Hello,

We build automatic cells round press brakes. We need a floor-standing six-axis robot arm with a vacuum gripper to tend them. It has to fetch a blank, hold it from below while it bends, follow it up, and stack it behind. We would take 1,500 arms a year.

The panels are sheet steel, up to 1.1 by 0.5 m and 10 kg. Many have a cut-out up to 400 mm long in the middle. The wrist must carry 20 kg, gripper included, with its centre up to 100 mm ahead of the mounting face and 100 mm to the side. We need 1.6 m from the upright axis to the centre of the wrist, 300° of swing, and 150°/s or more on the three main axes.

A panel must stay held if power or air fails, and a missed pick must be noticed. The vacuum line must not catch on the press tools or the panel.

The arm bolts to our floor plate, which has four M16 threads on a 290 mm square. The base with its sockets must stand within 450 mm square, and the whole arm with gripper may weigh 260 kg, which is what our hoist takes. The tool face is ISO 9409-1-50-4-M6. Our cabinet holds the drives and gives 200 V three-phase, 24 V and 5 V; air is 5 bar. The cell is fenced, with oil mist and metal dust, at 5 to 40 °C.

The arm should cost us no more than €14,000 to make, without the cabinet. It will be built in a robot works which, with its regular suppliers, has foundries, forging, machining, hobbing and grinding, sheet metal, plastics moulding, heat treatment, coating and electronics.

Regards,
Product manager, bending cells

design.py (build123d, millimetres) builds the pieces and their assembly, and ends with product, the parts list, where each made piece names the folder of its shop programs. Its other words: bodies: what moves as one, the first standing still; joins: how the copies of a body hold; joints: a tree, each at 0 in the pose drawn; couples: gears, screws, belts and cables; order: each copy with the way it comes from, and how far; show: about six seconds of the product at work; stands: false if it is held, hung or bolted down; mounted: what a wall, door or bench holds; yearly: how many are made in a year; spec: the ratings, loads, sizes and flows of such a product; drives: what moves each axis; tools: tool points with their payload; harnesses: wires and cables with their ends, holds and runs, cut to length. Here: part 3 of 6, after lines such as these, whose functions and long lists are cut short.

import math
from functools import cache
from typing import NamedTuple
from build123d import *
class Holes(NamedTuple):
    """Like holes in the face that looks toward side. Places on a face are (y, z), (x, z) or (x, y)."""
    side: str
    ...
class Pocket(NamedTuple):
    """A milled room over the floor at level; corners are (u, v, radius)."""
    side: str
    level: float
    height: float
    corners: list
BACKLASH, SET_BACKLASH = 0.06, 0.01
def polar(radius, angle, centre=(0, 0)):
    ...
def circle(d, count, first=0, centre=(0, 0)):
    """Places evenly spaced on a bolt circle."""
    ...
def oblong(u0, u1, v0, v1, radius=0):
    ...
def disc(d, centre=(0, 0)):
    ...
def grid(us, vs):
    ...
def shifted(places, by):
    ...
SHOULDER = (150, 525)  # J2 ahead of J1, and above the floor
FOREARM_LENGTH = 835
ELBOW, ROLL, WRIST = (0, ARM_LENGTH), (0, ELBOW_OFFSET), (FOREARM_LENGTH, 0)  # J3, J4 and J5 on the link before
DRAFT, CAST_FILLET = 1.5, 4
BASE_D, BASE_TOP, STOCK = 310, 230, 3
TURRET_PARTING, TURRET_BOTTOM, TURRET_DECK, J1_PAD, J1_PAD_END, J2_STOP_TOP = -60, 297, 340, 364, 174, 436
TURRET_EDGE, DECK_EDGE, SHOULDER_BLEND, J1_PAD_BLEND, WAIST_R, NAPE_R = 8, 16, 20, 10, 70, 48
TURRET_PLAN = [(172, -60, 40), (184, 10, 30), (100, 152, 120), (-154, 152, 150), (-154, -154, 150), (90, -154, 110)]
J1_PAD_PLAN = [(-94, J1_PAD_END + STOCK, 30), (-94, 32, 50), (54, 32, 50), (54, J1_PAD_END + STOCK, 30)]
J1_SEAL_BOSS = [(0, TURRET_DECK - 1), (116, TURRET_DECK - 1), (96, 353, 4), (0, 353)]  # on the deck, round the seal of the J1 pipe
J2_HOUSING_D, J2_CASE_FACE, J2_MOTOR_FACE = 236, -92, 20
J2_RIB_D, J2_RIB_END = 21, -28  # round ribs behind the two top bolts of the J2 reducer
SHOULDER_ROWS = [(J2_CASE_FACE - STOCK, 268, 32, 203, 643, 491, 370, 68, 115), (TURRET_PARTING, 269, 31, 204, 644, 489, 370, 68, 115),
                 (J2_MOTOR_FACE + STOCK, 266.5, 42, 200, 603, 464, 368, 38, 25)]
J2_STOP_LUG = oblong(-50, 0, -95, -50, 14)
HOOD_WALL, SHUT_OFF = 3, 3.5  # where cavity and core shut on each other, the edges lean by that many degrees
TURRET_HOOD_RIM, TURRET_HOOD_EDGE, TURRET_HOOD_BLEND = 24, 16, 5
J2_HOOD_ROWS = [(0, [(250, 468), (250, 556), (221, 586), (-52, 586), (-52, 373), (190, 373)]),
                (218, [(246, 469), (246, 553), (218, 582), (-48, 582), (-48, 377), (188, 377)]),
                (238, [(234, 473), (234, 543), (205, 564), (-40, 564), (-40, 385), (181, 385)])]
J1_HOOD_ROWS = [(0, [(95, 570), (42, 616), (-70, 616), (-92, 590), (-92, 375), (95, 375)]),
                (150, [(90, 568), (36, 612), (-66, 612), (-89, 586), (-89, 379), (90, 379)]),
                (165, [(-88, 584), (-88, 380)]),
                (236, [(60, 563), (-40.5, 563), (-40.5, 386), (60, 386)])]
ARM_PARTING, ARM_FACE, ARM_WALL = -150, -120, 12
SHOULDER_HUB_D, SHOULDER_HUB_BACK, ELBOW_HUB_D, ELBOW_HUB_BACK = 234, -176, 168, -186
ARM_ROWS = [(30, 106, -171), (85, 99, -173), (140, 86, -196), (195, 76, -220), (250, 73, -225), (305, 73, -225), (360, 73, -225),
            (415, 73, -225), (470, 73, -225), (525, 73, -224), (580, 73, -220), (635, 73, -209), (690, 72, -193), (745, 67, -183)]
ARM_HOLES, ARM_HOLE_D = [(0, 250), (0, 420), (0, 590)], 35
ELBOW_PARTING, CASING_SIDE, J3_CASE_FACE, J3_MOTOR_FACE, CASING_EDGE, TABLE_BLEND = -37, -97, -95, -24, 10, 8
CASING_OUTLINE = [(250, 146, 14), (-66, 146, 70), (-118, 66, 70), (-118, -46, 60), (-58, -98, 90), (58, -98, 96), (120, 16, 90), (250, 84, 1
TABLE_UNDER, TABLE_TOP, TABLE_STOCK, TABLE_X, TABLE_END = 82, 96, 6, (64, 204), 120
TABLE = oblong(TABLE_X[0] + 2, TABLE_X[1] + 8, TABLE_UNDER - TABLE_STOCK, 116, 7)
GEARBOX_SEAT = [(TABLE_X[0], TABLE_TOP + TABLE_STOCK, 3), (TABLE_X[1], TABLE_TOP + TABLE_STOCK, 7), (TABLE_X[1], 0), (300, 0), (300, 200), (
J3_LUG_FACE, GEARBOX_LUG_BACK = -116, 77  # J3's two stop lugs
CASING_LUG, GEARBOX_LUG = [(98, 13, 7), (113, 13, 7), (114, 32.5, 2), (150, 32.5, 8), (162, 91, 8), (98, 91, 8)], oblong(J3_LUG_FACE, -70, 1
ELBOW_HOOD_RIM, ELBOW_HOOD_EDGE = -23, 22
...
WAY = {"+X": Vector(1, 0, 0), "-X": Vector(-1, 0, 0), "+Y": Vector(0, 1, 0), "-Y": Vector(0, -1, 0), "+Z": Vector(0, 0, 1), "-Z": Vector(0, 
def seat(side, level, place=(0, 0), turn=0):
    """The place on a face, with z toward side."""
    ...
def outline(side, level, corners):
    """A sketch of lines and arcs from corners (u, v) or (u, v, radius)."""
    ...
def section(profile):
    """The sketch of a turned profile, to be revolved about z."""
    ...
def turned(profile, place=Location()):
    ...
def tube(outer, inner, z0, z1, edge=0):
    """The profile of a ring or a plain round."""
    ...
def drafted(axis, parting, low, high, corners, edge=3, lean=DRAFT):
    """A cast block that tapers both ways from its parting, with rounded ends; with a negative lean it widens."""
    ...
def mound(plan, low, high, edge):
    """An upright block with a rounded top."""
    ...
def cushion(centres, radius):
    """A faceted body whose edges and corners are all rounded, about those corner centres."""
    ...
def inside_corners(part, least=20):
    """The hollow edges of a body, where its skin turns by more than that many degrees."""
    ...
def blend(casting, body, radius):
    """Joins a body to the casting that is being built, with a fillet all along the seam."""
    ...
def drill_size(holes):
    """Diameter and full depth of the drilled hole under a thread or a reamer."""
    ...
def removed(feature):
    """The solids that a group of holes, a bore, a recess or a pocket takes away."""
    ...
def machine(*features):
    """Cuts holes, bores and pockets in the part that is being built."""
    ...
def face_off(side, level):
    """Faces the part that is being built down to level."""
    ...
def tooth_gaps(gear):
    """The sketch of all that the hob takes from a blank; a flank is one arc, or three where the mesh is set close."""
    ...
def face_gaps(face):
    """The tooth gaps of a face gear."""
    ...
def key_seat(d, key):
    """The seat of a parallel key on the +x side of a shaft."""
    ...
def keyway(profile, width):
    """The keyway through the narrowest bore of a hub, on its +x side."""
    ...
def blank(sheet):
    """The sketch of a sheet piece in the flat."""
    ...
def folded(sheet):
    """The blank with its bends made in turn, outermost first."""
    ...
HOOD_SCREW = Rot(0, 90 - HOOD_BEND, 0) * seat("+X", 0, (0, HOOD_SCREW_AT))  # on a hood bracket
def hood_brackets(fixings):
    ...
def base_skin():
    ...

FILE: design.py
@cache
def turret_skin():
    under = TURRET_BOTTOM - STOCK
    with BuildPart() as shoulder:
        loft([outline("+Y", y, [(front, knee, r), (front, top - brow, r), (front - brow, top, r), (back, top, max(r, NAPE_R)), (back, under), (foot, under), (foot, waist, WAIST_R)])
              for y, front, back, foot, top, knee, waist, brow, r in SHOULDER_ROWS], ruled=True)
        fillet([edge for edge in shoulder.faces().filter_by(Axis.Y).edges() if edge.center().Z > TURRET_BOTTOM], TURRET_EDGE)
    with BuildPart() as skin:
        add(mound(TURRET_PLAN, under, TURRET_DECK, DECK_EDGE))
        blend(skin, mound(J2_STOP_LUG, under, J2_STOP_TOP, TURRET_EDGE), TURRET_EDGE)
        blend(skin, shoulder.part, SHOULDER_BLEND)
        blend(skin, mound(J1_PAD_PLAN, under, J1_PAD + STOCK, TURRET_EDGE - 1), J1_PAD_BLEND)
        fillet(skin.faces().sort_by(Axis.Z)[0].edges(), TURRET_EDGE - 1)
        add(turned(J1_SEAL_BOSS))
        add([drafted("Y", TURRET_PARTING - 1, TURRET_PARTING - 1, J2_RIB_END, disc(J2_RIB_D, place), TURRET_EDGE) for place in J2_CASE_TAPS.places[2:4]])
    return skin.part


@cache
def turret_hood_skin(wall=0):
    with BuildPart() as skin:
        for rows in (J2_HOOD_ROWS, J1_HOOD_ROWS):
            add(cushion([(x, y, z) for y, row in rows for x, z in row], TURRET_HOOD_EDGE - wall))
        split(bisect_by=Plane(seat("+Y", TURRET_HOOD_RIM)))
        fillet(inside_corners(skin.part, 5), TURRET_HOOD_BLEND + wall)
    return skin.part


def arm_beam(rows, wall=0):
    """The lower arm's beam, or with a wall the room in it."""
    sketches = []
    for z, half, back in rows:
        half, front, back = half - wall, ARM_FACE - 1 - wall, back + wall
        right = [(half - 1, front, 16 - wall), (half, ARM_PARTING, 0), (half - (ARM_PARTING - back) / 14, back, (ARM_PARTING - back) * 0.4)]
        sketches.append(outline("+Z", z, right + [(-x, y, r) for x, y, r in right[::-1]]))
    with BuildPart() as beam:
        loft(sketches)
    return beam.part


@cache
def lower_arm_skin():
    with BuildPart() as skin:
        add(arm_beam(ARM_ROWS))
        for d, back, centre in ((SHOULDER_HUB_D, SHOULDER_HUB_BACK, (0, 0)), (ELBOW_HUB_D, ELBOW_HUB_BACK, ELBOW)):
            hub = [(0, back - STOCK), (d / 2 - 2, back - STOCK, d / 16), (d / 2, ARM_PARTING), (d / 2 - 1, ARM_FACE + STOCK, 4), (0, ARM_FACE + STOCK)]
            add(Solid.revolve(outline("-Y", 0, hub), 360, Axis.Z).moved(seat("+Y", 0, centre)))
    return skin.part


@cache
def elbow_casing_skin():
    with BuildPart() as skin:
        add(drafted("Y", ELBOW_PARTING, CASING_SIDE, J3_MOTOR_FACE + STOCK, CASING_OUTLINE, CASING_EDGE))
        blend(skin, drafted("Y", ELBOW_PARTING, ELBOW_PARTING, TABLE_END, TABLE, 2), TABLE_BLEND)
        blend(skin, drafted("Y", ELBOW_PARTING, J3_LUG_FACE, ELBOW_PARTING, CASING_LUG, CAST_FILLET), CAST_FILLET)
        add(drafted("Y", ELBOW_PARTING, J3_LUG_FACE - 10, TABLE_END + 10, GEARBOX_SEAT, 0, -DRAFT), mode=Mode.SUBTRACT)
    return skin.part


@cache
def elbow_hood_skin(wall=0):
    with BuildPart() as skin:
        add(cushion([(x, y, z) for y, row in ELBOW_HOOD_ROWS for x, z in row], ELBOW_HOOD_EDGE - wall))
        split(bisect_by=Plane(seat("+Y", ELBOW_HOOD_RIM)))
    return skin.part


def gearbox_outline(x, half, radius, neck, inset):
    (far, far_top, far_r), (near, near_top, near_r) = GEARBOX_FOOT
    drum = [(*corner, radius) for corner in circle(2 * half / math.cos(math.pi / 8), 8, -22.5, ROLL)[:6]]
    under = TABLE_TOP - 5 + (x - GEARBOX_PARTING) * math.tan(math.radians(DRAFT))
    return [(far + inset, under), (near - inset, under), (near - inset, near_top - inset, near_r), (neck - 2, near_top + 2 - inset, 12), *drum,
            (-neck - 4, far_top + 20 - inset, 24), (far + inset, far_top - inset, far_r)]

@cache
def gearbox_skin():
    with BuildPart() as skin:
        loft([outline("+X", row[0], gearbox_outline(*row)) for row in GEARBOX_ROWS])
        add(drafted("X", GEARBOX_PARTING, GEARBOX_HEEL, GEARBOX_PARTING, gearbox_outline(*GEARBOX_ROWS[0]), GEARBOX_EDGE))
        blend(skin, drafted("X", GEARBOX_NOSE, GEARBOX_NOSE, NECK_BOSS_FACE, disc(NECK_BOSS_D, NECK_BOSS_PLACE), 2), CAST_FILLET)
        extrude(outline("+Y", 0, COVER_SEAT), GEARBOX_ROWS[0][1] + 10, both=True, mode=Mode.SUBTRACT)
        add(drafted("X", GEARBOX_PARTING, GEARBOX_LUG_BACK, GEARBOX_PARTING + 10, GEARBOX_LUG))
    return skin.part


@cache
def forearm_skin():
    with BuildPart() as skin:
        add(cushion([(x, y, way * z) for x, row in FOREARM_ROWS for y, z in row for way in (1, -1)], FOREARM_EDGE))
        split(bisect_by=Plane(seat("-Y", FOREARM_RIM)))
        loft([outline("+Y", y, oblong(x0, x1, -z, z, 3)) for y, x0, x1, z in ROOT_ROWS], ruled=True)
    return skin.part


@cache
def gear_case_skin():
    outer, inner, lean = CASE_OUTER - STOCK, CASE_INNER + STOCK, math.tan(math.radians(DRAFT))
    sketches = []
    for x, y, half, edge, shoulder in CASE_ROWS:
        side = [(outer, CASE_HALF, 0), (CASE_SHOULDER, CASE_HALF - (CASE_SHOULDER - outer) * lean, shoulder), (y, half, edge)]
        sketches.append(outline("+X", x, side + [(u, -v, r) for u, v, r in side[::-1]]))
    with BuildPart() as skin:
        extrude(sketches[-1], FOREARM_LENGTH - CASE_ROWS[-1][0])
        blend(skin, turned([(0, outer), (2 * NOSE_R, outer), (2 * (NOSE_R + outer * lean), 0), (0, 0)], seat("+Y", 0, WRIST)), NOSE_BLEND)
        face_off("+Y", inner)
        loft(sketches)
        fillet([edge for edge in skin.faces().filter_by_position(Axis.Y, outer - 1, outer + 1).edges() if edge.bounding_box().size.X > 1], CASE_EDGE)
        add(drafted("Y", CASE_PARTING, outer - 10, 0, oblong(FOREARM_END - 40, FOREARM_END - STOCK - 1, -100, 100), 0, -DRAFT), mode=Mode.SUBTRACT)
    return skin.part


@cache
def wrist_housing_skin():
    """The upper half is drawn with its draft, and mirrored at the parting."""
    r, lean = CHEEK_R, RING_D * math.tan(math.radians(DRAFT))
    throat = drafted("Z", RING_D, -RING_D, RING_D, oblong(-RING_D, RING_BACK + lean, CHEEK_INNER - lean, RING_D, WRIST_THROAT), 0)
    with BuildPart() as skin:
        loft([outline("+X", x, [(-r, -r, heel), (r, -r, r), (r, r, r), (-r, r, heel)]) for x, heel in zip((0, RING_FRONT + 2 * STOCK), WRIST_HEEL)], ruled=True)
        revolve(outline("+X", 0, [(-r, 0), (0, 0), (0, r), (-r, r, WRIST_HEEL[0])]), Axis((0, 0, 0), WAY["-Y"]), 180)
        split(bisect_by=Plane(Pos(RING_FRONT + STOCK, 0) * Rot(0, 90 - DRAFT, 0)), keep=Keep.BOTTOM)
        fillet(skin.faces().sort_by(Axis.X)[-1].edges(), RING_EDGE)
        add(throat, mode=Mode.SUBTRACT)
        fillet([edge for edge in skin.edges() if throat.distance_to(edge @ 0.5) < TIGHT and (edge.geom_type != GeomType.LINE or edge.length < r)], WRIST_EDGE)
        add(drafted("Z", 0, 0, RING_D, oblong(-RING_D, RING_D, CHEEK_OUTER - 3.5, RING_D), 0), mode=Mode.INTERSECT)
        mirror(about=Plane.XY)
    return skin.part


# ---------------------------------------------------------------- rooms: what cores and pockets leave open in the castings
BASE_CORE_D, TURRET_CORE_D, ELBOW_CORE_D, GEARBOX_CORE_D, WRIST_CORE_D = 52, 184, 120, (170, 100, 110), 88  # where the cores come out
TURRET_POCKET = [(56, 362, 10), (184, 362, 10), (218, 416, 10), (150, 402, 60), (100, 412, 60), (56, 446, 10)]
TURRET_WELL = [(66, 380, 7), (114, 318, 10), (182, 318, 10), (182, 380, 7)]  # in the floor of that pocket
HAUNCH_POCKET = [(55, 85, 7), (55, 138, 8), (-61, 138, 60), (-110, 62, 7), (-84, 62, 12), (-30, 101, 90), (20, 101, 60)]
SPUR_CORE = oblong(-98, -60, -33, 33, 8)
GUSSET_POCKET = [(52, 64, 7), (90, 12, 12), (116, 22, 60), (192, 64, 6)]


@cache
def base_room():
    with BuildPart() as room:
        revolve(section([(0, -STOCK), (BASE_ROOM_D, -STOCK), (BASE_ROOM_D - 10, BASE_ROOM_TOP, 20), (BASE_CORE_D, BASE_ROOM_TOP, BASE_FUNNEL),
                         (BASE_CORE_D, BASE_TOP + STOCK), (0, BASE_TOP + STOCK)]), Axis.Z)
        extrude(outline("+Z", 30, oblong(-166, -90, -73, 73, 8)), BASE_ROOM_TOP - 31)
    return room.part


@cache
def turret_pockets():
    """The J2 gear chamber and the lightening pocket below it, both drawn toward the arm."""
    front = J2_CASE_FACE - STOCK
    with BuildPart() as pockets:
        add(turned([(0, front), (TURRET_CORE_D, front), (180, -52), (174, -34), (138, -2, 3), (0, -2)], seat("+Y", 0, SHOULDER)))
        add(drafted("Y", front, front, 2, TURRET_POCKET, 5))
        add(drafted("Y", TURRET_PARTING, front + 14, 0, TURRET_WELL, 5))
    return pockets.part


@cache
def turret_room():
    """The room of the J1 gears, and a hollow that lightens the motor pad."""
    under = TURRET_BOTTOM - 12
    with BuildPart() as room:
        revolve(section([(0, under), (172, under), (170, 324, 3), (74, 324), (72, 345, 3), (0, 345)]), Axis.Z)
        add([turned(tube(d, 0, 311, top, 2), Pos(place)) for d, top, place in ((44, 352, J1_MOTOR_PLACE), (36, 323, polar(85, J1_MOTOR_ANGLE)))])
        add(turned([(0, under), (30, under), (27, 338, 4), (0, 338)], Pos(-58, 144)))
    return room.part


@cache
def lower_arm_room():
    with BuildPart() as room:
        add(arm_beam(ARM_ROWS[2:], ARM_WALL))
        extrude(outline("+Y", -146, oblong(-70, 70, 120, 212, 10)), 20, mode=Mode.SUBTRACT)  # pad behind the stop boss
        extrude(outline("-Y", ARM_FACE, BUFFER_BOSS), 100, mode=Mode.SUBTRACT)
        extrude(outline("+Y", -146, J3_STOP_PAD), 20, mode=Mode.SUBTRACT)
        add([turned(tube(ARM_HOLE_D, 0, -140, ARM_FACE), seat("+Y", 0, place)) for place in ARM_HOLES])
        extrude(outline("-Y", -205, ARM_WINDOW), 21)
        add(turned([(0, ELBOW_HUB_BACK - STOCK), (ELBOW_CORE_D, ELBOW_HUB_BACK - STOCK), (ELBOW_CORE_D - 2, ELBOW_FLOOR - STOCK), (0, ELBOW_FLOOR - STOCK)], seat("+Y", 0, ELBOW)))
        add(turned(tube(150, 0, ELBOW_FLOOR - STOCK, ARM_FACE), seat("+Y", 0, ELBOW)), mode=Mode.SUBTRACT)  # the elbow's bolting wall
    return room.part


def shoulder_pocket():
    return turned([(0, SHOULDER_HUB_BACK - 8), (167, SHOULDER_HUB_BACK - 8), (164, SHOULDER_FLOOR - STOCK, 3), (0, SHOULDER_FLOOR - STOCK)], seat("+Y", 0))


def buffer_core():
    return turned([(0, ARM_FACE - 2), (ARM_HOLE_D, ARM_FACE - 2), (ARM_HOLE_D - 2, BUFFER_TAP.level + STOCK, 3), (0, BUFFER_TAP.level + STOCK)], seat("+Y", 0, BUFFER_SOCKET.place))


def elbow_casing_pockets():
    """The J3 gear chamber and the lightening pocket in the haunch, both drawn toward the arm."""
    chamber = turned([(0, CASING_SIDE - 1), (143, CASING_SIDE - 1), (140, -69, 2), (113, -69), (110, -47, 2), (0, -47)], seat("+Y", 0))
    return [chamber, drafted("Y", CASING_SIDE - 1, CASING_SIDE - 1, ELBOW_PARTING - 1, HAUNCH_POCKET, CAST_FILLET)]


def gusset_core():
    top = J3_MOTOR_FACE + STOCK
    return drafted("Y", top, -56, top, GUSSET_POCKET, CAST_FILLET)


@cache
def gearbox_room():
    back, nose, foot = GEARBOX_CORE_D
    with BuildPart() as room:
        add(turned([(0, GEARBOX_BACK - STOCK), (back, GEARBOX_BACK - STOCK), (168, 147, 2), (142, 147), (140, 167, 2), (102, 167), (nose, GEARBOX_NOSE + STOCK), (0, GEARBOX_NOSE + STOCK)], seat("+X", 0, ROLL)))
        add(turned([(0, TABLE_TOP - 6), (foot, TABLE_TOP - 6), (108, 113, 2), (28, 113), (28, 175), (0, 175)], seat("+Z", 0, J4_PINION_PLACE)))
    return room.part


@cache
def forearm_room():
    with BuildPart() as room:
        add(cushion([(x, y, way * z) for x, row in TROUGH_ROWS for y, z in row for way in (1, -1)], TROUGH_EDGE))
        add([turned([(0, -105), (21, -105), (15, tap.level + 2), (0, tap.level + 2)], seat("+Y", 0, tap.places[0])) for tap in FOREARM_CLIP_TAPS], mode=Mode.SUBTRACT)
        add(drafted("Y", -101, -101, SLIDE_FLOOR + 2, J6_MOTOR_PAD, 1.5), mode=Mode.SUBTRACT)
        add([drafted("Y", -101, -101, top, corners, 1) for top, corners in TENSION_LUG], mode=Mode.SUBTRACT)
    return room.part


def gear_case_pocket():
    """The ring of the face gear's room, round the stub."""
    top = CASE_INNER + STOCK
    return turned([(60, top), (64, -90, 3), (106, -90, 3), (109, top)], seat("+Y", 0, WRIST))


def gear_case_core():
    """Cores out the spur room and the cartridge's bore."""
    with BuildPart() as room:
        extrude(outline("+X", FOREARM_END - 10, SPUR_CORE), J5_HOLDER_SEAT - STOCK - FOREARM_END + 10)
        add(turned(tube(J5_CARTRIDGE.d - 2 * STOCK, 0, FOREARM_END, 765, 3), seat("+X", 0, J5_PINION_PLACE)))
    return room.part


def wrist_housing_pocket():
    return turned([(0, 51.5), (WRIST_CORE_D - 2, 51.5, 2), (WRIST_CORE_D, RING_FRONT), (WRIST_CORE_D, RING_FRONT + 40), (0, RING_FRONT + 40)], seat("+X", 0))


# ---------------------------------------------------------------- castings
def make_base():
    with BuildPart() as base:
        add(base_skin())
        add(base_room(), mode=Mode.SUBTRACT)
        for side, level in (("-Z", 0), ("+Z", BASE_TOP), ("-X", PANEL_FACE)):
            face_off(side, level)
        machine(BASE_SEAT, FLOOR_HOLES, LOCATING_HOLES, LIFTING_TAPS, J1_CARRIER_TAPS, PANEL_WINDOW, PANEL_TAPS)
        machine(STOP_SOCKET, STOP_SCREW_TAP, J1_MASTER_HOLES[0], J1_DRAIN, J1_DRAIN_PORT, J1_DRAIN_WAY)
    return base.part


def make_turret():
    with BuildPart() as turret:
        add(turret_skin())
        add([turret_pockets(), turret_room()], mode=Mode.SUBTRACT)
        face_off("-Z", TURRET_BOTTOM)
        face_off("+Y", J1_PAD_END)
        machine(J2_CASE_PAD, J2_MOTOR_PAD, J1_MOTOR_PAD, DECK_PAD, TURRET_J1_BORE, J1_MOTOR_BORE, TURRET_J2_BORE, J2_MOTOR_BORE)
        machine(TURRET_HOLES, DOG_SLOT, DOG_HOLE, J1_MOTOR_TAPS, J2_CASE_TAPS, J2_MOTOR_TAPS, DECK_TAPS, BACK_PLATE_TAPS, TURRET_HOOD_TAP)
        machine(TURRET_GREASE_PORTS, TURRET_GREASE_WAYS, J2_GREASE_PORTS, J2_GREASE_WAYS, J1_MASTER_HOLES[1], J2_MASTER_HOLE, *TURRET_SPARE_TAPS)
    return turret.part


def make_lower_arm():
    with BuildPart() as arm:
        add(lower_arm_skin())
        add([lower_arm_room(), shoulder_pocket()], mode=Mode.SUBTRACT)
        machine(*ARM_FACES, *ARM_BORES, ARM_CLIP_PAD, J3_STOP_SOCKET, BUFFER_SOCKET)
        machine(SHOULDER_HOLES, ELBOW_HOLES, SHOULDER_COVER_TAPS, ELBOW_COVER_TAPS, BUFFER_TAP, ARM_BOSS_TAP, ARM_CLIP_TAP, ARM_EARTH_TAP, J3_STOP_TAP, *ARM_MASTER_HOLES)
    return arm.part


def make_elbow_casing():
    with BuildPart() as casing:
        add(elbow_casing_skin())
        add([*elbow_casing_pockets(), gusset_core()], mode=Mode.SUBTRACT)
        machine(TABLE_FACE, J3_CASE_PAD, J3_MOTOR_PAD, TABLE_PAD, CASING_J3_BORE, J3_MOTOR_BORE, J4_MOTOR_BORE, WHEEL_HUB_ROOM, J3_MASTER_HOLE)
        machine(J3_CASE_TAPS, J3_MOTOR_TAPS, J4_MOTOR_TAPS, *TABLE_HOLES, TABLE_DOWELS, MOTOR_COVER_TAPS, ELBOW_BRACKET_TAPS, ELBOW_HOOD_TAPS, CASING_GREASE_PORTS)
    return casing.part


def make_gearbox():
    with BuildPart() as gearbox:
        add(gearbox_skin())
        add(gearbox_room(), mode=Mode.SUBTRACT)
        for side, level in (("-Z", TABLE_TOP), ("+Z", GEARBOX_TOP)):
            face_off(side, level)
        machine(J4_COVER_PAD, NOSE_PAD, *GEARBOX_BORES)
        machine(GEARBOX_TAPS, *dowel_seats(GEARBOX_DOWELS), J4_HOLDER_TAPS, J4_RING_TAPS, J4_COVER_TAPS, RAIL_TAPS, GEARBOX_GREASE_PORTS, GEARBOX_VENT, NECK_BOSS_TAP, J4_NOTCHES[0])
    return gearbox.part


def make_forearm():
    with BuildPart() as forearm:
        add(forearm_skin())
        add(forearm_room(), mode=Mode.SUBTRACT)
        face_off("-X", FOREARM_ROOT)
        face_off("+X", FOREARM_END)
        face_off("-Y", CASE_OUTER)
        machine(FOREARM_BORE, J5_MOTOR_SEAT, J5_MOTOR_BORE, BUSH_WINDOW, *COVER_LANDS, *FOREARM_CLIP_SEATS, J4_NOTCHES[1])
        machine(J6_MOTOR_SEAT, TENSION_SEAT, *SLIDE_SEATS, *PILOT_SLOTS, *HEAD_SLOTS, *SLIDE_SLOTS)
        machine(FOREARM_TAPS, FOREARM_DOWEL, J5_MOTOR_TAPS, BUSH_LOCK_TAP, *FOREARM_END_HOLES, *COVER_TAPS, *MOTOR_PLATE_TAPS, *FOREARM_CLIP_TAPS, BELT_COVER_TAPS[0])
    return forearm.part


def make_gear_case():
    with BuildPart() as case:
        add(gear_case_skin())
        add([gear_case_pocket(), gear_case_core()], mode=Mode.SUBTRACT)
        face_off("-X", FOREARM_END)
        face_off("-Y", CASE_OUTER)
        machine(CASE_FACE, *CASE_BOLT_SEATS, *STUB_BORES, *GEAR_ROOM, SPUR_ROOM, *CASE_BORES, J5_NOTCHES[0])
        machine(CASE_HOLES, *dowel_seats(CASE_DOWELS), J5_HOLDER_TAPS, J5_RING_TAPS, BELT_COVER_TAPS[1], *CASE_GREASE_PORTS)
    return case.part

def make_wrist_housing():
    with BuildPart() as housing:
        add(wrist_housing_skin())
        add(wrist_housing_pocket(), mode=Mode.SUBTRACT)
        face_off("+X", RING_FRONT)
        face_off("-Y", CHEEK_OUTER)
        machine(WRIST_BORE, J6_GEAR_ROOM, *CHEEK_BORES, J5_NOTCHES[1])
        machine(CHEEK_HOLES, STUD_HOLE, J6_HOUSING_TAPS, WRIST_GREASE_PORT)
        add(WRIST_VENT_TURN * removed(WRIST_VENT)[0], mode=Mode.SUBTRACT)
    return housing.part


# ---------------------------------------------------------------- hoods
def notches(rim, found):
    return [drafted("Y", rim - 1, rim - 1, end, corners, lean=SHUT_OFF) for corners, end in found]


def hood(skin, rim, cuts, fixings):
    with BuildPart() as shell:
        add(skin())
        add(skin(HOOD_WALL), mode=Mode.SUBTRACT)
        add(notches(rim, cuts), mode=Mode.SUBTRACT)
        add([turned(tube(5.5, 0, -1, HOOD_WALL + 1), place * HOOD_SCREW) for place in hood_brackets(fixings)], mode=Mode.SUBTRACT)
    return shell.part


def make_turret_hood():
    return hood(turret_hood_skin, TURRET_HOOD_RIM, TURRET_HOOD_NOTCHES, TURRET_HOOD_FIXINGS)


def make_elbow_hood():
    return hood(elbow_hood_skin, ELBOW_HOOD_RIM, ELBOW_HOOD_NOTCHES, ELBOW_HOOD_FIXINGS)


@cache
def belt_cover_skin():
    with BuildPart() as skin:
        add(drafted("Y", CASE_OUTER, CASE_OUTER - BELT_COVER_WALL, CASE_OUTER, BELT_COVER_FLANGE, 1))
        blend(skin, drafted("Y", CASE_OUTER, BELT_COVER_TOP, CASE_OUTER, belt_loop(BELT_COVER_ROOM + BELT_COVER_WALL), 2 * BELT_COVER_WALL), BELT_COVER_WALL / 2)
    return skin.part


def belt_cover_room():
    """The room over the belt, and the screw holes."""
    holes = Holes("+Y", CASE_OUTER, [place for taps in BELT_COVER_TAPS for place in taps.places], 4.5, BELT_COVER_WALL)
    return [drafted("Y", CASE_OUTER, BELT_COVER_TOP + BELT_COVER_WALL, CASE_OUTER, belt_loop(BELT_COVER_ROOM), BELT_COVER_WALL), *removed(holes)]


def make_belt_cover():
    with BuildPart() as cover:
        add(belt_cover_skin())
        add(belt_cover_room(), mode=Mode.SUBTRACT)
    return cover.part


# ---------------------------------------------------------------- turned pieces and gears
def round_piece(profile, *features):
    with BuildPart() as piece:
        revolve(section(profile), Axis.Z)
        machine(*features)
    return piece.part


def spur_gear(profile, gear, *features):
    with BuildPart() as piece:
        revolve(section(profile), Axis.Z)
        machine(*features)
        extrude(tooth_gaps(gear), gear.end - gear.start, dir=(0, 0, 1), mode=Mode.SUBTRACT)
    return piece.part


def face_gear(profile, teeth, *features):
    with BuildPart() as piece:
        revolve(section(profile), Axis.Z)
        machine(*features)
        add(face_gaps(teeth), mode=Mode.SUBTRACT)
    return piece.part


def make_liner(profile):
    with BuildPart() as piece:
        revolve(outline("-Y", 0, [(d / 2, *rest) for d, *rest in profile]), Axis.Z)
    return piece.part


def make_stop_post():
    return round_piece(STOP_POST)


def make_stop_dog():
    with BuildPart() as dog:
        extrude(outline("+Z", STOP_LEVEL, STOP_DOG), DOG_TOP - STOP_LEVEL)
        machine(DOG_TAP)
    return dog.part


def make_j3_stop_post():
    return round_piece(J3_STOP_POST)


def make_buffer_post():
    return round_piece(BUFFER_POST)


def make_spline_washer():
    return round_piece(SPLINE_WASHER)


def make_cartridge_spacer(cartridge):
    return round_piece(cartridge.spacer)


def make_stop_boss():
    return round_piece(STOP_BOSS)


def make_j1_pipe():
    return round_piece(J1_PIPE)


def make_j1_centre_gear():
    return spur_gear(J1_CENTRE_GEAR, J1_WHEEL_TEETH, J1_GEAR_HOLES)


def make_j1_pinion():
    return spur_gear(J1_PINION, J1_PINION_TEETH, keyway(J1_PINION, BIG_MOTOR.key[0]))


def make_j2_spline():
    return spur_gear(J2_SPLINE, SPLINE_TEETH, keyway(J2_SPLINE, BIG_MOTOR.key[0]))


def make_draw_nut():
    return round_piece(DRAW_NUT, *DRAW_NUT_TAPS, *DRAW_NUT_FLATS)


def make_j3_pipe():
    return round_piece(J3_PIPE, J3_PIPE_HOLES)


def make_j3_centre_gear():
    return spur_gear(J3_CENTRE_GEAR, J3_WHEEL_TEETH, J3_GEAR_HOLES)


def make_motor_pinion():
    return spur_gear(MOTOR_PINION, MOTOR_PINION_TEETH, keyway(MOTOR_PINION, J3_MOTOR.key[0]))


def make_j5_motor_pinion():
    return spur_gear(J5_MOTOR_PINION, J5_MOTOR_TEETH, keyway(J5_MOTOR_PINION, J5_MOTOR.key[0]))


def make_motor_bush():
    return round_piece(MOTOR_BUSH, MOTOR_BUSH_SEAT, *MOTOR_BUSH_NOTCHES)


def make_cartridge_holder(cartridge):
    return round_piece(cartridge.holder, *cartridge.holder_flats, cartridge.holder_holes)


def make_pinion_shaft(cartridge):
    return spur_gear(cartridge.shaft, cartridge.pinion, cartridge.shaft_tap, key_seat(cartridge.bearing[0], cartridge.key))


def make_wheel(cartridge):
    return spur_gear(cartridge.wheel_profile, cartridge.wheel, keyway(cartridge.wheel_profile, cartridge.key[0]))


def make_j4_face_gear():
    return face_gear(J4_FACE_GEAR, J4_FACE_TEETH, J4_GEAR_HOLES)


def make_j4_spindle():
    return round_piece(J4_SPINDLE, *SPINDLE_HOLES)


def make_j4_spacer():
    return round_piece(J4_SPACER)


def make_j4_cover():
    return round_piece(J4_COVER, *J4_COVER_HOLES)


def make_j5_face_gear():
    return face_gear(J5_FACE_GEAR, J5_FACE_TEETH, J5_FACE_GROOVE, J5_GEAR_TAPS)


def make_pilot_ring():
    return round_piece(PILOT_RING, PILOT_RELIEF)


def make_cross_shaft():
    return spur_gear(CROSS_SHAFT, SUN_TEETH, CROSS_SHAFT_TAP, key_seat(PULLEY_BEARING[0], PULLEY_KEY))


def make_idler():
    return spur_gear(IDLER, IDLER_TEETH)


def make_idler_stud():
    return round_piece(IDLER_STUD, STUD_SHANK, STUD_TAP, STUD_SLOT, KEEPER_TAP)


def make_j6_face_gear():
    return face_gear(J6_FACE_GEAR, J6_FACE_TEETH, J6_FACE_GROOVE, *J6_GEAR_HOLES)


def make_j6_seal_sleeve():
    return round_piece(J6_SEAL_SLEEVE)


def make_j6_housing():
    return round_piece(J6_HOUSING, J6_HOUSING_FLAT, J6_HOUSING_HOLES, J6_RING_TAPS, J6_NOTCHES[0])


def make_conduit_clamp():
    return round_piece(CONDUIT_CLAMP, CLAMP_GROOVE)


def make_tool_flange():
    return round_piece(TOOL_FLANGE, TOOL_TAPS, TOOL_DOWEL, *FLANGE_HOLES, J6_NOTCHES[1])


# ---------------------------------------------------------------- gripper
def make_gripper_post():
    return round_piece(POST, *POST_HOLES, *POST_PORTS, SWIVEL_TAP)


def beam_outline():
    """A 30 x 60 profile with six T-slots of size 8, about its middle."""
    slot = [(-4, 0), (-4, 2.2), (-8, 2.2), (-8, 4.5), (-4, 8.5), (4, 8.5), (8, 4.5), (8, 2.2), (4, 2.2), (4, 0)]
    wide, high = BEAM_SIZE[1] / 2, BEAM_SIZE[2] / 2
    half = [(-wide, -high)] + [(y + u, v - high) for y, _ in BEAM_CORES for u, v in slot] + [(wide, -high)] + [(wide - v, u) for u, v in slot]
    return half + [(-u, -v) for u, v in half]


def make_gripper_beam():
    with BuildPart() as beam:
        extrude(outline("+X", 0, shifted(beam_outline(), (0, BEAM_CORES[0][1]))), BEAM_SIZE[0] / 2, both=True)
        machine(Holes("+X", BEAM_SIZE[0] / 2, BEAM_CORES, drill_size(BEAM_TAPS[0])[0], BEAM_SIZE[0]), *BEAM_TAPS, BEAM_HOLES, TUBE_CLIP_TAPS)
    return beam.part


def make_cup_bar():
    with BuildPart() as bar:
        extrude(outline("+Z", BAR_UNDER, BAR_OUTLINE), BAR_SIZE[2])
        machine(BAR_HOLES, BAR_TAPS, *BAR_POCKETS)
    return bar.part


# ---------------------------------------------------------------- sheet pieces and the board
def sheet_piece(sheet, *drilled):
    with BuildPart() as piece:
        add(folded(sheet))
        machine(*drilled)
    return piece.part


def make_connector_panel():
    return sheet_piece(PANEL, PANEL_NUTS)


def make_board_shelf():
    return sheet_piece(SHELF, *SHELF_NUTS)


def make_back_plate():
    return sheet_piece(BACK_PLATE, *BACK_PLATE_NUTS)


def make_loop_bracket():
    return sheet_piece(LOOP_BRACKET, *LOOP_BRACKET_NUTS)


def make_hood_bracket():
    with BuildPart() as bracket:
        add(folded(HOOD_BRACKET))
        add(turned(tube(CLINCH[5][0], 0, -STEEL_SHEET - 1, 1), HOOD_SCREW), mode=Mode.SUBTRACT)
    return bracket.part


def make_elbow_bracket():
    return sheet_piece(ELBOW_BRACKET, ELBOW_BRACKET_NUT)


def make_shoulder_plate():
    return sheet_piece(SHOULDER_PLATE)


def make_elbow_plate():
    return sheet_piece(ELBOW_PLATE, PIPE_CLIP_TAP)


def make_shoulder_cover():
    return sheet_piece(SHOULDER_COVER)


def make_elbow_cover():
    return sheet_piece(ELBOW_COVER)


def make_j4_bearing_ring():
    return sheet_piece(J4_RING, J4_RING_HOLES)


def make_j5_bearing_ring():
    return sheet_piece(J5_RING)


def make_j6_bearing_ring():
    return sheet_piece(J6_RING)


def make_j4_shim():
    return sheet_piece(J4_SHIM)


def make_j5_shim():
    return sheet_piece(J5_SHIM)


def make_j6_shim():
    return sheet_piece(J6_SHIM)

def make_motor_cover():
    return sheet_piece(MOTOR_COVER)


def make_cable_cover():
    return sheet_piece(CABLE_COVER)


def make_motor_plate():
    return sheet_piece(MOTOR_PLATE)


def make_j6_slide():
    return sheet_piece(J6_SLIDE, *SLIDE_HOLES)


def make_idler_keeper():
    return sheet_piece(IDLER_KEEPER)


def make_valve_rail():
    return sheet_piece(VALVE_RAIL)


def make_box_bracket():
    return sheet_piece(BOX_BRACKET, BOX_BRACKET_NUT)


def make_workpiece():
    return sheet_piece(WORKPIECE)


def make_encoder_board():
    with BuildPart() as board:
        with BuildSketch():
            Rectangle(*BOARD_SIZE)
            with Locations(*BOARD_HOLES):
                Circle(3.2 / 2, mode=Mode.SUBTRACT)
        extrude(amount=BOARD_THICK)
    return board.part


# ---------------------------------------------------------------- bought reducers, without their teeth, discs and rollers
def seal_groove(side, level, bore, cord):
    """The face groove of an O-ring."""
    return turned(tube(bore + 2.8 * cord, bore, -0.77 * cord, 0), seat(side, level))


def reducer_part(profile, groove, *features):
    with BuildPart() as part:
        revolve(section(profile), Axis.Z)
        add(seal_groove(*groove), mode=Mode.SUBTRACT)
        machine(*features)
    return part.part


def races(d, *levels, rise=6, gap=0):
    """The rows of a unit's own bearings, along a rising profile."""
    return [p for z in levels for p in ((d + gap, z - rise - gap / 2), (d + 2 * rise + 2 * gap, z), (d + gap, z + rise + gap / 2))]


UNIT_GAP = 0.1
J1_CASE_THREADS = Holes("+Z", TURRET_BOTTOM, TURRET_HOLES.places, 10, 22, "tapped")
J1_INPUT_THREADS = Holes("+Z", J1_GEAR_FOOT, J1_GEAR_HOLES.places, 6, 10, "tapped through")
J2_CARRIER_THREADS = Holes("-Z", ARM_SEAT, SHOULDER_HOLES.places, 12, 24, "tapped")
J3_CARRIER_THREADS = [Holes("-Z", -112, ELBOW_BOLTS, 8, 20, "tapped", (9, 13)), Holes("-Z", ARM_SEAT + 4, J3_PIPE_HOLES.places, 4, 8, "tapped")]
J3_INPUT_THREADS = Holes("+Z", J3_WHEEL_TEETH.start, J3_GEAR_HOLES.places, 4, 8, "tapped through")


def make_j1_reducer_case():
    bore = J1_CARRIER_D + UNIT_GAP
    profile = [(bore, 234), (J1_CASE_D, 234, 2), (J1_CASE_D, TURRET_BOTTOM, 0.5), (J1_PILOT_D - WIDE_PLAY, TURRET_BOTTOM), (J1_PILOT_D - WIDE_PLAY, 302, 0.5), (bore, 302), *races(J1_CARRIER_D, 247, 286, gap=UNIT_GAP)[::-1]]
    return reducer_part(profile, ("+Z", TURRET_BOTTOM, *J1_CASE_RING), J1_CASE_THREADS)


def make_j1_reducer_carrier():
    profile = [(60.2, J1_CARRIER_FOOT, 1), (J1_CARRIER_D - WIDE_PLAY, J1_CARRIER_FOOT, 0.5), (J1_CARRIER_D - WIDE_PLAY, 234), *races(J1_CARRIER_D, 247, 286), (J1_CARRIER_D, 300), (76 + UNIT_GAP, 300),
               *races(76, 284, rise=4, gap=UNIT_GAP)[::-1], (76 + UNIT_GAP, 269), (60.2, 269)]
    return reducer_part(profile, ("-Z", J1_CARRIER_FOOT, *J1_CARRIER_RING), J1_CARRIER_HOLES, Holes("-Z", J1_CARRIER_FOOT, J1_DRAIN.places, J1_DRAIN.d, 75))


def make_j1_reducer_input():
    profile = [(64, 270), (76, 270), *races(76, 284, rise=4), (76, 302), (118, 302), (118, J1_GEAR_FOOT), (80 - PLAY, J1_GEAR_FOOT), (80 - PLAY, 315, 0.5), (64, 315)]
    return round_piece(profile, J1_INPUT_THREADS)


def make_j2_reducer_case():
    profile = [(J2_CARRIER_D + 1, CASE_BACK), (J2_HOUSING_D, CASE_BACK, 1), (J2_HOUSING_D, J2_CASE_FACE, 0.5), (J2_PILOT_D - WIDE_PLAY, J2_CASE_FACE), (J2_PILOT_D - WIDE_PLAY, -57, 1),
               (166 + UNIT_GAP, -57), *races(166, -98, -67, gap=UNIT_GAP)[::-1], (166 + UNIT_GAP, -108), (J2_CARRIER_D + 1, -108)]
    return round_piece(profile, J2_CASE_HOLES, Holes("-Z", CASE_BACK, [J2_MASTER_PLACE], MASTER_PIN + 1, J2_CASE_FACE - CASE_BACK))


def make_j2_reducer_carrier():
    profile = [(46 + UNIT_GAP, ARM_SEAT), (J2_CARRIER_D - WIDE_PLAY, ARM_SEAT, 0.5), (J2_CARRIER_D - WIDE_PLAY, -109), (166, -109), *races(166, -98, -67), (166, -55), (46 + UNIT_GAP, -55),
               *races(46, -68, rise=3, gap=UNIT_GAP)[::-1]]
    return reducer_part(profile, ("-Z", ARM_SEAT, *J2_CARRIER_RING), J2_CARRIER_THREADS)


def make_j2_reducer_input():
    """The sun gear, splined inside; it is drawn from the motor's flange."""
    low, high = SPLINE_TEETH.start, SPLINE_TEETH.end
    with BuildPart() as sun:
        extrude(tooth_gaps(SPLINE_TEETH._replace(backlash=-2 * BACKLASH)), high - low, dir=(0, 0, 1))
        revolve(section([(35, low), (46, low), *races(46, J2_MOTOR_FACE + 68, rise=3), (46, high), (35, high)]), Axis.Z)
        machine(Holes("+Z", high, [(0, 0)], 28.4, high - low))
    return sun.part


def make_j3_reducer_case():
    profile = [(J3_CARRIER_D + 1, CASE_BACK), (J3_CASE_D, CASE_BACK, 1), (J3_CASE_D, J3_CASE_FACE, 0.5), (J3_PILOT_D - WIDE_PLAY, J3_CASE_FACE), (J3_PILOT_D - WIDE_PLAY, -68, 1),
               (126 + UNIT_GAP, -68), *races(126, -100, -76, rise=5, gap=UNIT_GAP)[::-1], (126 + UNIT_GAP, -108), (J3_CARRIER_D + 1, -108)]
    return reducer_part(profile, ("+Z", J3_CASE_FACE, *J3_CASE_RING), J3_CASE_HOLES)


def make_j3_reducer_carrier():
    profile = [(38.1, ARM_SEAT + 4, 1), (68.4, ARM_SEAT + 4), (68.4, ARM_SEAT), (J3_CARRIER_D - WIDE_PLAY, ARM_SEAT, 0.5), (J3_CARRIER_D - WIDE_PLAY, -109), (126, -109), *races(126, -100, -76, rise=5),
               (126, -67), (50 + UNIT_GAP, -67), *races(50, -78, rise=3, gap=UNIT_GAP)[::-1], (50 + UNIT_GAP, -91), (38.1, -91)]
    return reducer_part(profile, ("-Z", ARM_SEAT + 4, *J3_PIPE_RING), *J3_CARRIER_THREADS)


def make_j3_reducer_input():
    face = J3_WHEEL_TEETH.start
    return round_piece([(40, -90), (50, -90), *races(50, -78, rise=3), (50, -64), (80, -64), (80, face), (54 - PLAY, face), (54 - PLAY, face + 2, 0.5), (40, face + 2)], J3_INPUT_THREADS)


# ---------------------------------------------------------------- bought belt drive, without its teeth
def make_motor_pulley():
    """Its one flange is on the inner side; the other pulley's is on the outer."""
    (low, high), (foot, top), d = BELT_SPAN, PULLEY_HUB, PULLEY_D[0]
    profile = [(J6_GEARHEAD.shaft[0] + BONDED, foot, 0.3), (24, foot, 0.5), (24, low - 1.5), (d + 4, low - 1.5), (d + 4, low - 0.5), (d, low - 0.5), (d, high + 1, 0.5), (22, high + 1), (22, top),
               (J6_GEARHEAD.shaft[0] + BONDED, top)]
    return round_piece(profile, keyway(profile, J6_GEARHEAD.key[0]))


def make_shaft_pulley():
    (low, high), (foot, top), d = BELT_SPAN, PULLEY_HUB, PULLEY_D[1]
    profile = [(PULLEY_BEARING[0] + BONDED, foot, 0.3), (23, foot), (28, foot + 1), (28, low - 1), (d, low - 1, 0.5), (d, high + 0.5), (d + 4, high + 0.5), (d + 4, high + 1.5), (24, high + 1.5), (24, top),
               (PULLEY_BEARING[0] + BONDED, top)]
    return round_piece(profile, keyway(profile, PULLEY_KEY[0]))


def make_belt():
    with BuildPart() as belt:
        extrude(outline("-Y", -BELT_SPAN[0], belt_loop(BELT_BACK)), BELT_SPAN[1] - BELT_SPAN[0])
        extrude(outline("-Y", -BELT_SPAN[0], belt_loop(0)), BELT_SPAN[1] - BELT_SPAN[0], mode=Mode.SUBTRACT)
    return belt.part


# ---------------------------------------------------------------- bought motors
def motor_sockets(motor):
    """Mouths of the power and the encoder socket, on the +y side."""
    if motor.rearward:
        return [seat("-Z", back - motor.length, (x, motor.square * 0.3 + 9)) for x, (_, back) in zip((9, -9), motor.sockets)]
    return [seat("+Y", motor.square / 2 + 10, (0, back - motor.length)) for _, back in motor.sockets]


def rotor_profile(motor, gap=0):
    journal, core, tail = motor.shaft[0] * 1.4 + gap, motor.square * 0.5 + 10 * gap, 8 - motor.length
    return [(0, tail - gap), (journal, tail - gap), (journal, -0.55 * motor.length - gap), (core, -0.55 * motor.length - gap), (core, gap - 22), (journal, gap - 22)]


def motor_body(motor):
    half, cap = motor.square / 2, 30 if motor is BIG_MOTOR else 22
    cut = (half - motor.bolt_circle / 2 / math.sqrt(2)) * 2 + CAP_HEAD[motor.bolt][0] * 0.71 + 2  # clears the bolt heads
    stator = [(u * way, v * way, 2) for way in (1, -1) for u, v in ((half, cut - half), (half, half - cut), (half - cut, half), (cut - half, half))]
    with BuildPart() as body:
        extrude(outline("-Z", 0, oblong(-half, half, -half, half, half / 8)), motor.ear)
        extrude(outline("-Z", 0, stator), motor.length - cap)  # stator and brake
        revolve(section(tube(motor.square * 0.6, 0, -motor.length, 0, 2)), Axis.Z)  # encoder
        revolve(section(tube(motor.pilot[0] - PLAY, 0, -1, motor.pilot[1], 0.5)), Axis.Z)
        for mouth, (size, _) in zip(motor_sockets(motor), motor.sockets):
            extrude(mouth * outline("-Z", 0, oblong(-size / 2, size / 2, -size / 2, size / 2, size / 2 if motor.sealed else 1)), half + 10)
    return body.part


def rotor_room(motor):
    room = rotor_profile(motor, UNIT_GAP)
    return turned(room + [(room[-1][0], 10), (0, 10)])


def make_motor_case(motor):
    with BuildPart() as case:
        add(motor_body(motor))
        add(rotor_room(motor), mode=Mode.SUBTRACT)
        machine(Holes("+Z", 0, circle(motor.bolt_circle, 4, 45), motor.bolt * 1.1, motor.ear))
    return case.part


J6_ON_GEARHEAD = seat("+X", -J6_GEARHEAD.square / 2, (0, J6_GEARHEAD.square / 2 - J6_GEARHEAD.length))
J6_GEARHEAD_THREADS = motor_holes(J6_GEARHEAD, "+Z", 0, (0, 0), J6_GEARHEAD.ear)


def make_j6_motor_case():
    """The right-angle gearhead, with the motor on its -x side."""
    half = J6_GEARHEAD.square / 2
    with BuildPart() as case:
        extrude(outline("-Z", 0, oblong(-half, half, -half, half, 5)), J6_GEARHEAD.length)
        revolve(section(tube(J6_GEARHEAD.pilot[0] - PLAY, 0, -1, J6_GEARHEAD.pilot[1], 0.5)), Axis.Z)
        add(motor_body(J6_MOTOR).moved(J6_ON_GEARHEAD))
        add(rotor_room(J6_GEARHEAD), mode=Mode.SUBTRACT)
        machine(J6_GEARHEAD_THREADS)
    return case.part


BIG_SHAFT_END = 51.5


def shaft_threads(motor):
    return [Holes("+Z", motor.shaft[2], [(0, 0)], motor.end_thread, 11, "tapped")] * bool(motor.end_thread)


def make_motor_rotor(motor):
    """Of a motor with a gearhead, this is the output shaft."""
    d, shoulder, end = motor.shaft
    inside = rotor_profile(motor)
    tip = [(d, end, 0.5), (10, end), (10, BIG_SHAFT_END, 0.5), (0, BIG_SHAFT_END)] if motor is BIG_MOTOR else [(d, end, 0.5), (0, end)]
    return round_piece(inside + [(inside[-1][0], shoulder), (d, shoulder)] + tip, key_seat(d, motor.key), *shaft_threads(motor))


# ---------------------------------------------------------------- other bought parts
def hexagon(across, level):
    return outline("+Z", level, circle(across / math.cos(math.pi / 6), 6))


@cache
def make_screw(name):
    standard, size = name.split(" M")
    d, length = map(int, size.split("x"))
    with BuildPart() as screw:
        revolve(section([(0, -length), (d, -length, d / 10), (d, 0), (0, 0)]), Axis.Z)
        if standard == "ISO4762":
            (head, key), high = CAP_HEAD[d], d
            revolve(section([(0, 0), (head, 0), (head, high, d / 10), (0, high)]), Axis.Z)
        else:
            head, high, key = BUTTON_HEAD[d]
            with BuildSketch(Plane.XZ):
                with BuildLine():
                    Polyline((key * 0.63, high), (0, high), (0, 0), (head / 2, 0), (head / 2, high * 0.15))
                    RadiusArc((key * 0.63, high), (head / 2, high * 0.15), head * 0.55)
                make_face()
            revolve(axis=Axis.Z)
        extrude(hexagon(key, high * 0.45), high, mode=Mode.SUBTRACT)
    return screw.part


def make_nut(across, d, high):
    with BuildPart() as nut:
        extrude(hexagon(across, 0), high)
        machine(Holes("+Z", high, [(0, 0)], d, high))
    return nut.part


def make_clinch_nut(thread):
    shank, body, high = CLINCH[thread]
    return round_piece([(thread, -0.9), (shank, -0.9), (shank, 0), (body, 0), (body, high), (thread, high)])


def make_washer(outer, inner, thick):
    return round_piece(tube(outer, inner, 0, thick))


def make_bush(bore, outside, width):
    return round_piece(tube(outside, bore, 0, width, 0.3))


def make_dowel(d, length):
    return round_piece(tube(d, 0, 0, length, d / 10))


def make_circlip():
    """DIN 471 for a shaft of 30, sprung into its groove."""
    inner, back, lug, wide, gap, hole = CIRCLIP_GROOVE / 2, 3.5, 5, 4, 4.2, 2
    across = (gap + wide) / 2
    with BuildPart() as ring:
        with BuildSketch() as flat:
            with Locations((0, 0.2 * back)):
                Circle(inner + 0.8 * back)
            with Locations(*grid((-across, across), (-0.6 * inner,))):
                Rectangle(wide, inner + lug, align=(Align.CENTER, Align.MAX))
            Circle(inner + lug, mode=Mode.INTERSECT)
            Circle(inner, mode=Mode.SUBTRACT)
            Rectangle(gap, inner + 2 * lug, align=(Align.CENTER, Align.MAX), mode=Mode.SUBTRACT)
            fillet(flat.vertices(), 0.15 * back)
            with Locations(*grid((-across, across), (-math.sqrt((inner + lug - hole) ** 2 - across**2),))):
                Circle(hole / 2, mode=Mode.SUBTRACT)
        extrude(amount=CIRCLIP_THICK)
    return ring.part


def make_key(d, key):
    with BuildPart() as part:
        add(removed(key_seat(d, key)))
    return part.part


def make_o_ring(bore, cord):
    with BuildPart() as ring:
        Torus((bore + cord) / 2, cord / 2)
    return ring.part


def make_inner_ring(bore, outside, width):
    middle, rise = (bore + outside) / 2, min(width, (outside - bore) / 2) / 4
    return round_piece([(bore, 0, 0.5), (middle, 0), *races(middle, width / 2, rise=rise), (middle, width), (bore, width, 0.5)])


def make_outer_ring(bore, outside, width):
    middle, rise = (bore + outside) / 2, min(width, (outside - bore) / 2) / 4
    return round_piece([(middle + UNIT_GAP, 0), (outside, 0, 0.5), (outside, width, 0.5), (middle + UNIT_GAP, width), *races(middle, width / 2, rise=rise, gap=UNIT_GAP)[::-1]])


def make_lip_seal(bore, outside, width):
    room = outside - bore
    shape = [(0.25, 0), (0.93, 0), (1, 0.1), (1, 1), (0.75, 1), (0.75, 0.3), (0.4, 0.3), (0.4, 0.9), (0.2, 0.9), (0, 0.7), (0, 0.62), (0.25, 0.3)]
    return round_piece([(bore + a * room, b * width) for a, b in shape])


def make_headless_screw(d, length):
    """A set screw or a screw plug."""
    with BuildPart() as screw:
        revolve(section(tube(d, 0, -length, 0, 0.5)), Axis.Z)
        extrude(hexagon(d / 2, -4), 4, mode=Mode.SUBTRACT)
    return screw.part


def make_buffer_sleeve():
    return round_piece([(BUFFER_CORE_D, 0), (BUFFER_D, 0), (BUFFER_D, BUFFER_HIGH, 2), (BUFFER_CORE_D, BUFFER_HIGH)])


def make_window_edging():
    """A rubber channel round the back plate's cable window."""
    with BuildPart() as edging:
        extrude(outline("+Z", -1.5, cable_window(4)), STEEL_SHEET + 3)
        extrude(outline("+Z", -1.5, cable_window(-1.5)), STEEL_SHEET + 3, mode=Mode.SUBTRACT)
        extrude(blank(BACK_PLATE), STEEL_SHEET, dir=(0, 0, 1), mode=Mode.SUBTRACT)
    return edging.part


def make_clip(d):
    """The bundle runs along y over the origin; the screw is at +x."""
    high = d / 2 + CLIP_WALL
    with BuildPart() as clip:
        extrude(outline("+Z", 0, oblong(0, d / 2 + 16, -7.5, 7.5)), CLIP_LEGS)
        add(turned(tube(2 * high - 0.4, d, -7.5, 7.5), seat("+Y", 0, (0, high))))
        machine(Holes("+Z", CLIP_LEGS, [Clip(d, "+Z", 0, (0, 0), 0).screw], 6.4, CLIP_LEGS))
    return clip.part


def make_tube_clip():
    """Two tubes run along x, with the screw between them."""
    half = TUBE_CLIP_PITCH / 2
    with BuildPart() as clip:
        extrude(outline("+Z", 0, oblong(-7.5, 7.5, -half, half)), CLIP_LEGS)
        add([turned(tube(2 * TUBE_CLIP_AXIS - 0.4, HOSE_D, -7.5, 7.5), seat("+X", 0, (y, TUBE_CLIP_AXIS))) for y in (-half, half)])
        machine(Holes("+Z", CLIP_LEGS, [(0, 0)], 6.4, CLIP_LEGS))
    return clip.part


def make_power_socket():
    """A bulkhead housing of size 16B with its insert; the panel's outside is z = 0."""
    with BuildPart() as socket:
        extrude(outline("+Z", 0, oblong(-21.5, 21.5, -56.5, 56.5, 4)), 4)
        extrude(outline("+Z", 0, oblong(-21.5, 21.5, -46.5, 46.5, 4)), 28)
        extrude(outline("-Z", 0, oblong(-17, 17, -42, 42, 3)), 8)
        machine(Pocket("+Z", 12, 16, oblong(-17.5, 17.5, -42.5, 42.5, 2)), Holes("+Z", 4, POWER_SOCKET_SCREWS, 4.5, 4))
    return socket.part


def make_signal_socket():
    return round_piece([(0, -10), (25, -10), (25, 0), (30, 0), (30, 4), (23, 4), (23, 22), (19, 22), (19, 8), (0, 8)])


def make_tool_socket():
    return round_piece([(0, -9), (16, -9), (16, 0), (24, 0), (24, 4), (12, 4), (12, 13), (0, 13)])


def make_tool_plug():
    return round_piece([(0, 13), (12, 13), (12, 5), (24, 5, 1), (24, 22, 1), (18, 22), (12, 38), (0, 38)])


def make_air_inlet():
    return round_piece([(4, -16), (14, -16), (14, 0), (19, 0), (19, 4), (13, 4), (13, 16), (4, 16)])


def make_elbow_fitting(thread, length, hose_d):
    """A push-in elbow; its tube goes in from +x, 14 over the seat."""
    body, top = hose_d + 6.8, 18 + hose_d / 2
    with BuildPart() as elbow:
        revolve(section([(0, -length), (thread, -length, 0.5), (thread, 0), (body, 0), (body, top, 0.5), (0, top)]), Axis.Z)
        extrude(hexagon(17, 0), 5)
        add(turned(tube(hose_d + 6, 0, 0, 21, 0.5), seat("+X", 0, (0, 14))))
        machine(Holes("-Z", -length, [(0, 0)], 4.5, length + 16), Holes("+X", 21, [(0, 14)], 4, 21))
    return elbow.part


def make_straight_fitting():
    """M5 to 6 mm tube."""
    with BuildPart() as fitting:
        revolve(section([(0, -4), (5, -4, 0.4), (5, 0), (9.8, 0), (9.8, 18, 0.5), (0, 18)]), Axis.Z)
        extrude(hexagon(10, 0), 5)
        machine(Holes("+Z", 18, [(0, 0)], 2.5, 22))
    return fitting.part


SWIVEL_LENGTH = 28


def make_swivel_stud():
    with BuildPart() as stud:
        revolve(section([(0, -6), (G_EIGHTH[0], -6, 0.5), (G_EIGHTH[0], 6), (8, 6), *races(8, 9, rise=1), (8, 12), (0, 12)]), Axis.Z)
        extrude(hexagon(14, 0), 6)
        machine(Holes("+Z", 12, [(0, 0)], 4, 18))
    return stud.part


def make_swivel_body():
    return round_piece([(8.1, 6.1), (14, 6.1), (14, SWIVEL_LENGTH, 0.5), (4, SWIVEL_LENGTH), (4, 12.1), (8.1, 12.1), *races(8, 9, rise=1, gap=UNIT_GAP)[::-1]])


def make_suction_cup():
    """A flat cup on its G1/4 stem, drawn as it grips."""
    high = CUP_FACE - BAR_TAPS.level
    with BuildPart() as cup:
        revolve(section([(6, -CUP_THREAD), (G_QUARTER[0], -CUP_THREAD, 0.5), (G_QUARTER[0], 0), (16, 0), (16, 6), (28, 6, 2), (30, high - 10), (CUP_D - 8, high - 6), (CUP_D, high - 1), (CUP_D, high),
                         (CUP_D - 8, high), (24, high - 4), (6, high - 4)]), Axis.Z)
        extrude(hexagon(17, 0), 6)
    return cup.part


def unit_threads(places):
    return Holes("-Z", 0, places, 4, 9, "tapped")


def make_boxed_unit(size, radius, screws, ports=()):
    """A closed unit that stands on z = 0, with the glands and push-in ports that stand 14 out of it."""
    with BuildPart() as unit:
        extrude(outline("+Z", 0, oblong(-size[0] / 2, size[0] / 2, -size[1] / 2, size[1] / 2, radius)), size[2])
        fillet(unit.faces().sort_by(Axis.Z)[-1].edges(), radius / 2)
        for stub in port_stubs(ports):
            add(stub)
        machine(unit_threads(screws))
    return unit.part


BOX_PORTS = [("+X", 89, (0, 48)), ("-Y", -46, (-30, 40)), ("-Y", -46, (-5, 18))]  # from the tool socket, to the ejector, to the blow-off valve
UNIT_AXIS, VALVE_AXIS = 27, 20  # over their feet
EJECTOR_PORTS = [("-X", -76, (0, UNIT_AXIS)), ("-Y", -30, (-12, UNIT_AXIS)), ("+Y", 26, (-52, UNIT_AXIS)), ("+Y", 30, (14, UNIT_AXIS))]  # air, vacuum, cable, second vacuum port for the blow-off
FILTER_PORTS = [("-Z", 0, (-62, 0)), ("+X", 42, (0, UNIT_AXIS)), ("-Y", -29, (0, UNIT_AXIS))]  # in, to the ejector, to the blow-off valve
VALVE_PORTS = [("-X", -32, (0, VALVE_AXIS)), ("-Y", -25, (8, VALVE_AXIS)), ("+Z", 45, (29, 0))]  # in, out, cable
# Along the ejector: valve head, nozzle barrel, collar and ribbed silencer. Along the filter: elbow stem, cap, bowl and head.
EJECTOR_BODY = [(0, -63), (25, -63, 2), (25, -44), (32, -44, 3), (32, 46, 3), (20, 46), (20, 52), (26, 52, 1.5), *[corner for at in range(60, 90, 6) for corner in grooved(26, (22, at, at + 3))], (26, 94, 3), (0, 94)]
FILTER_BODY = [(0, -62), (15, -62), (15, -46), (24, -46, 3), (24, -32), (30, -32, 2), (30, 8), (34, 8, 1), (34, 28, 4), (0, 28)]
BOX_SIZE, BOX_CORNER, BOX_SEAM = (150, 64, 70), 5, 58


def make_battery_box():
    return make_boxed_unit((58, 112, 32), 4, BATTERY_SCREWS)


def make_junction_box():
    """Its lid shows as a seam and four sunk screws."""
    long, wide, high = BOX_SIZE
    with BuildPart() as box:
        add(make_boxed_unit(BOX_SIZE, BOX_CORNER, BOX_SCREWS, BOX_PORTS))
        with BuildSketch(Plane.XY.offset(BOX_SEAM)):
            Rectangle(long + 2, wide + 2)
            RectangleRounded(long - 2, wide - 2, BOX_CORNER - 1, mode=Mode.SUBTRACT)
        extrude(amount=1, mode=Mode.SUBTRACT)
        with Locations((0, 0, high)), GridLocations(long - 18, wide - 18, 2, 2):
            Hole(4.5, 4)
            with Locations((0, 0, -3)):
                Cylinder(3.5, 3)
            Box(8, 1.2, 5, mode=Mode.SUBTRACT)
    return box.part


def port_stubs(ports):
    """Glands and push-in ports."""
    return [turned(tube(13, 0, -18, 0, 1), seat(*port)) for port in ports]


def make_blow_off_valve():
    """A valve block with a round solenoid."""
    with BuildPart() as valve:
        add(mound(oblong(-19, 19, -11, 11, 4), 0, 31, 3))
        add(turned([(0, 18), (14, 18), (14, 20), (26, 20, 2), (26, 38, 2), (12, 38), (12, 41, 1), (0, 41)], seat("+X", 0, (0, VALVE_AXIS))))
        add(port_stubs(VALVE_PORTS))
        machine(unit_threads(VALVE_SCREWS))
    return valve.part


def inline_unit(profile, screws, ports, fitting):
    """A round unit that lies along x on two feet."""
    with BuildPart() as unit:
        add([turned(profile, seat("+X", 0, (0, UNIT_AXIS))), fitting])
        for x, _ in screws:
            extrude(outline("+Z", 0, oblong(x - 4.5, x + 4.5, -9, 9, 2)), UNIT_AXIS)
        add(port_stubs(ports))
        machine(unit_threads(screws))
    return unit.part


def make_ejector():
    switch = turned(tube(18, 0, UNIT_AXIS, UNIT_AXIS + 23, 2), Pos(30, 0))
    return inline_unit(EJECTOR_BODY, EJECTOR_SCREWS, EJECTOR_PORTS, switch)
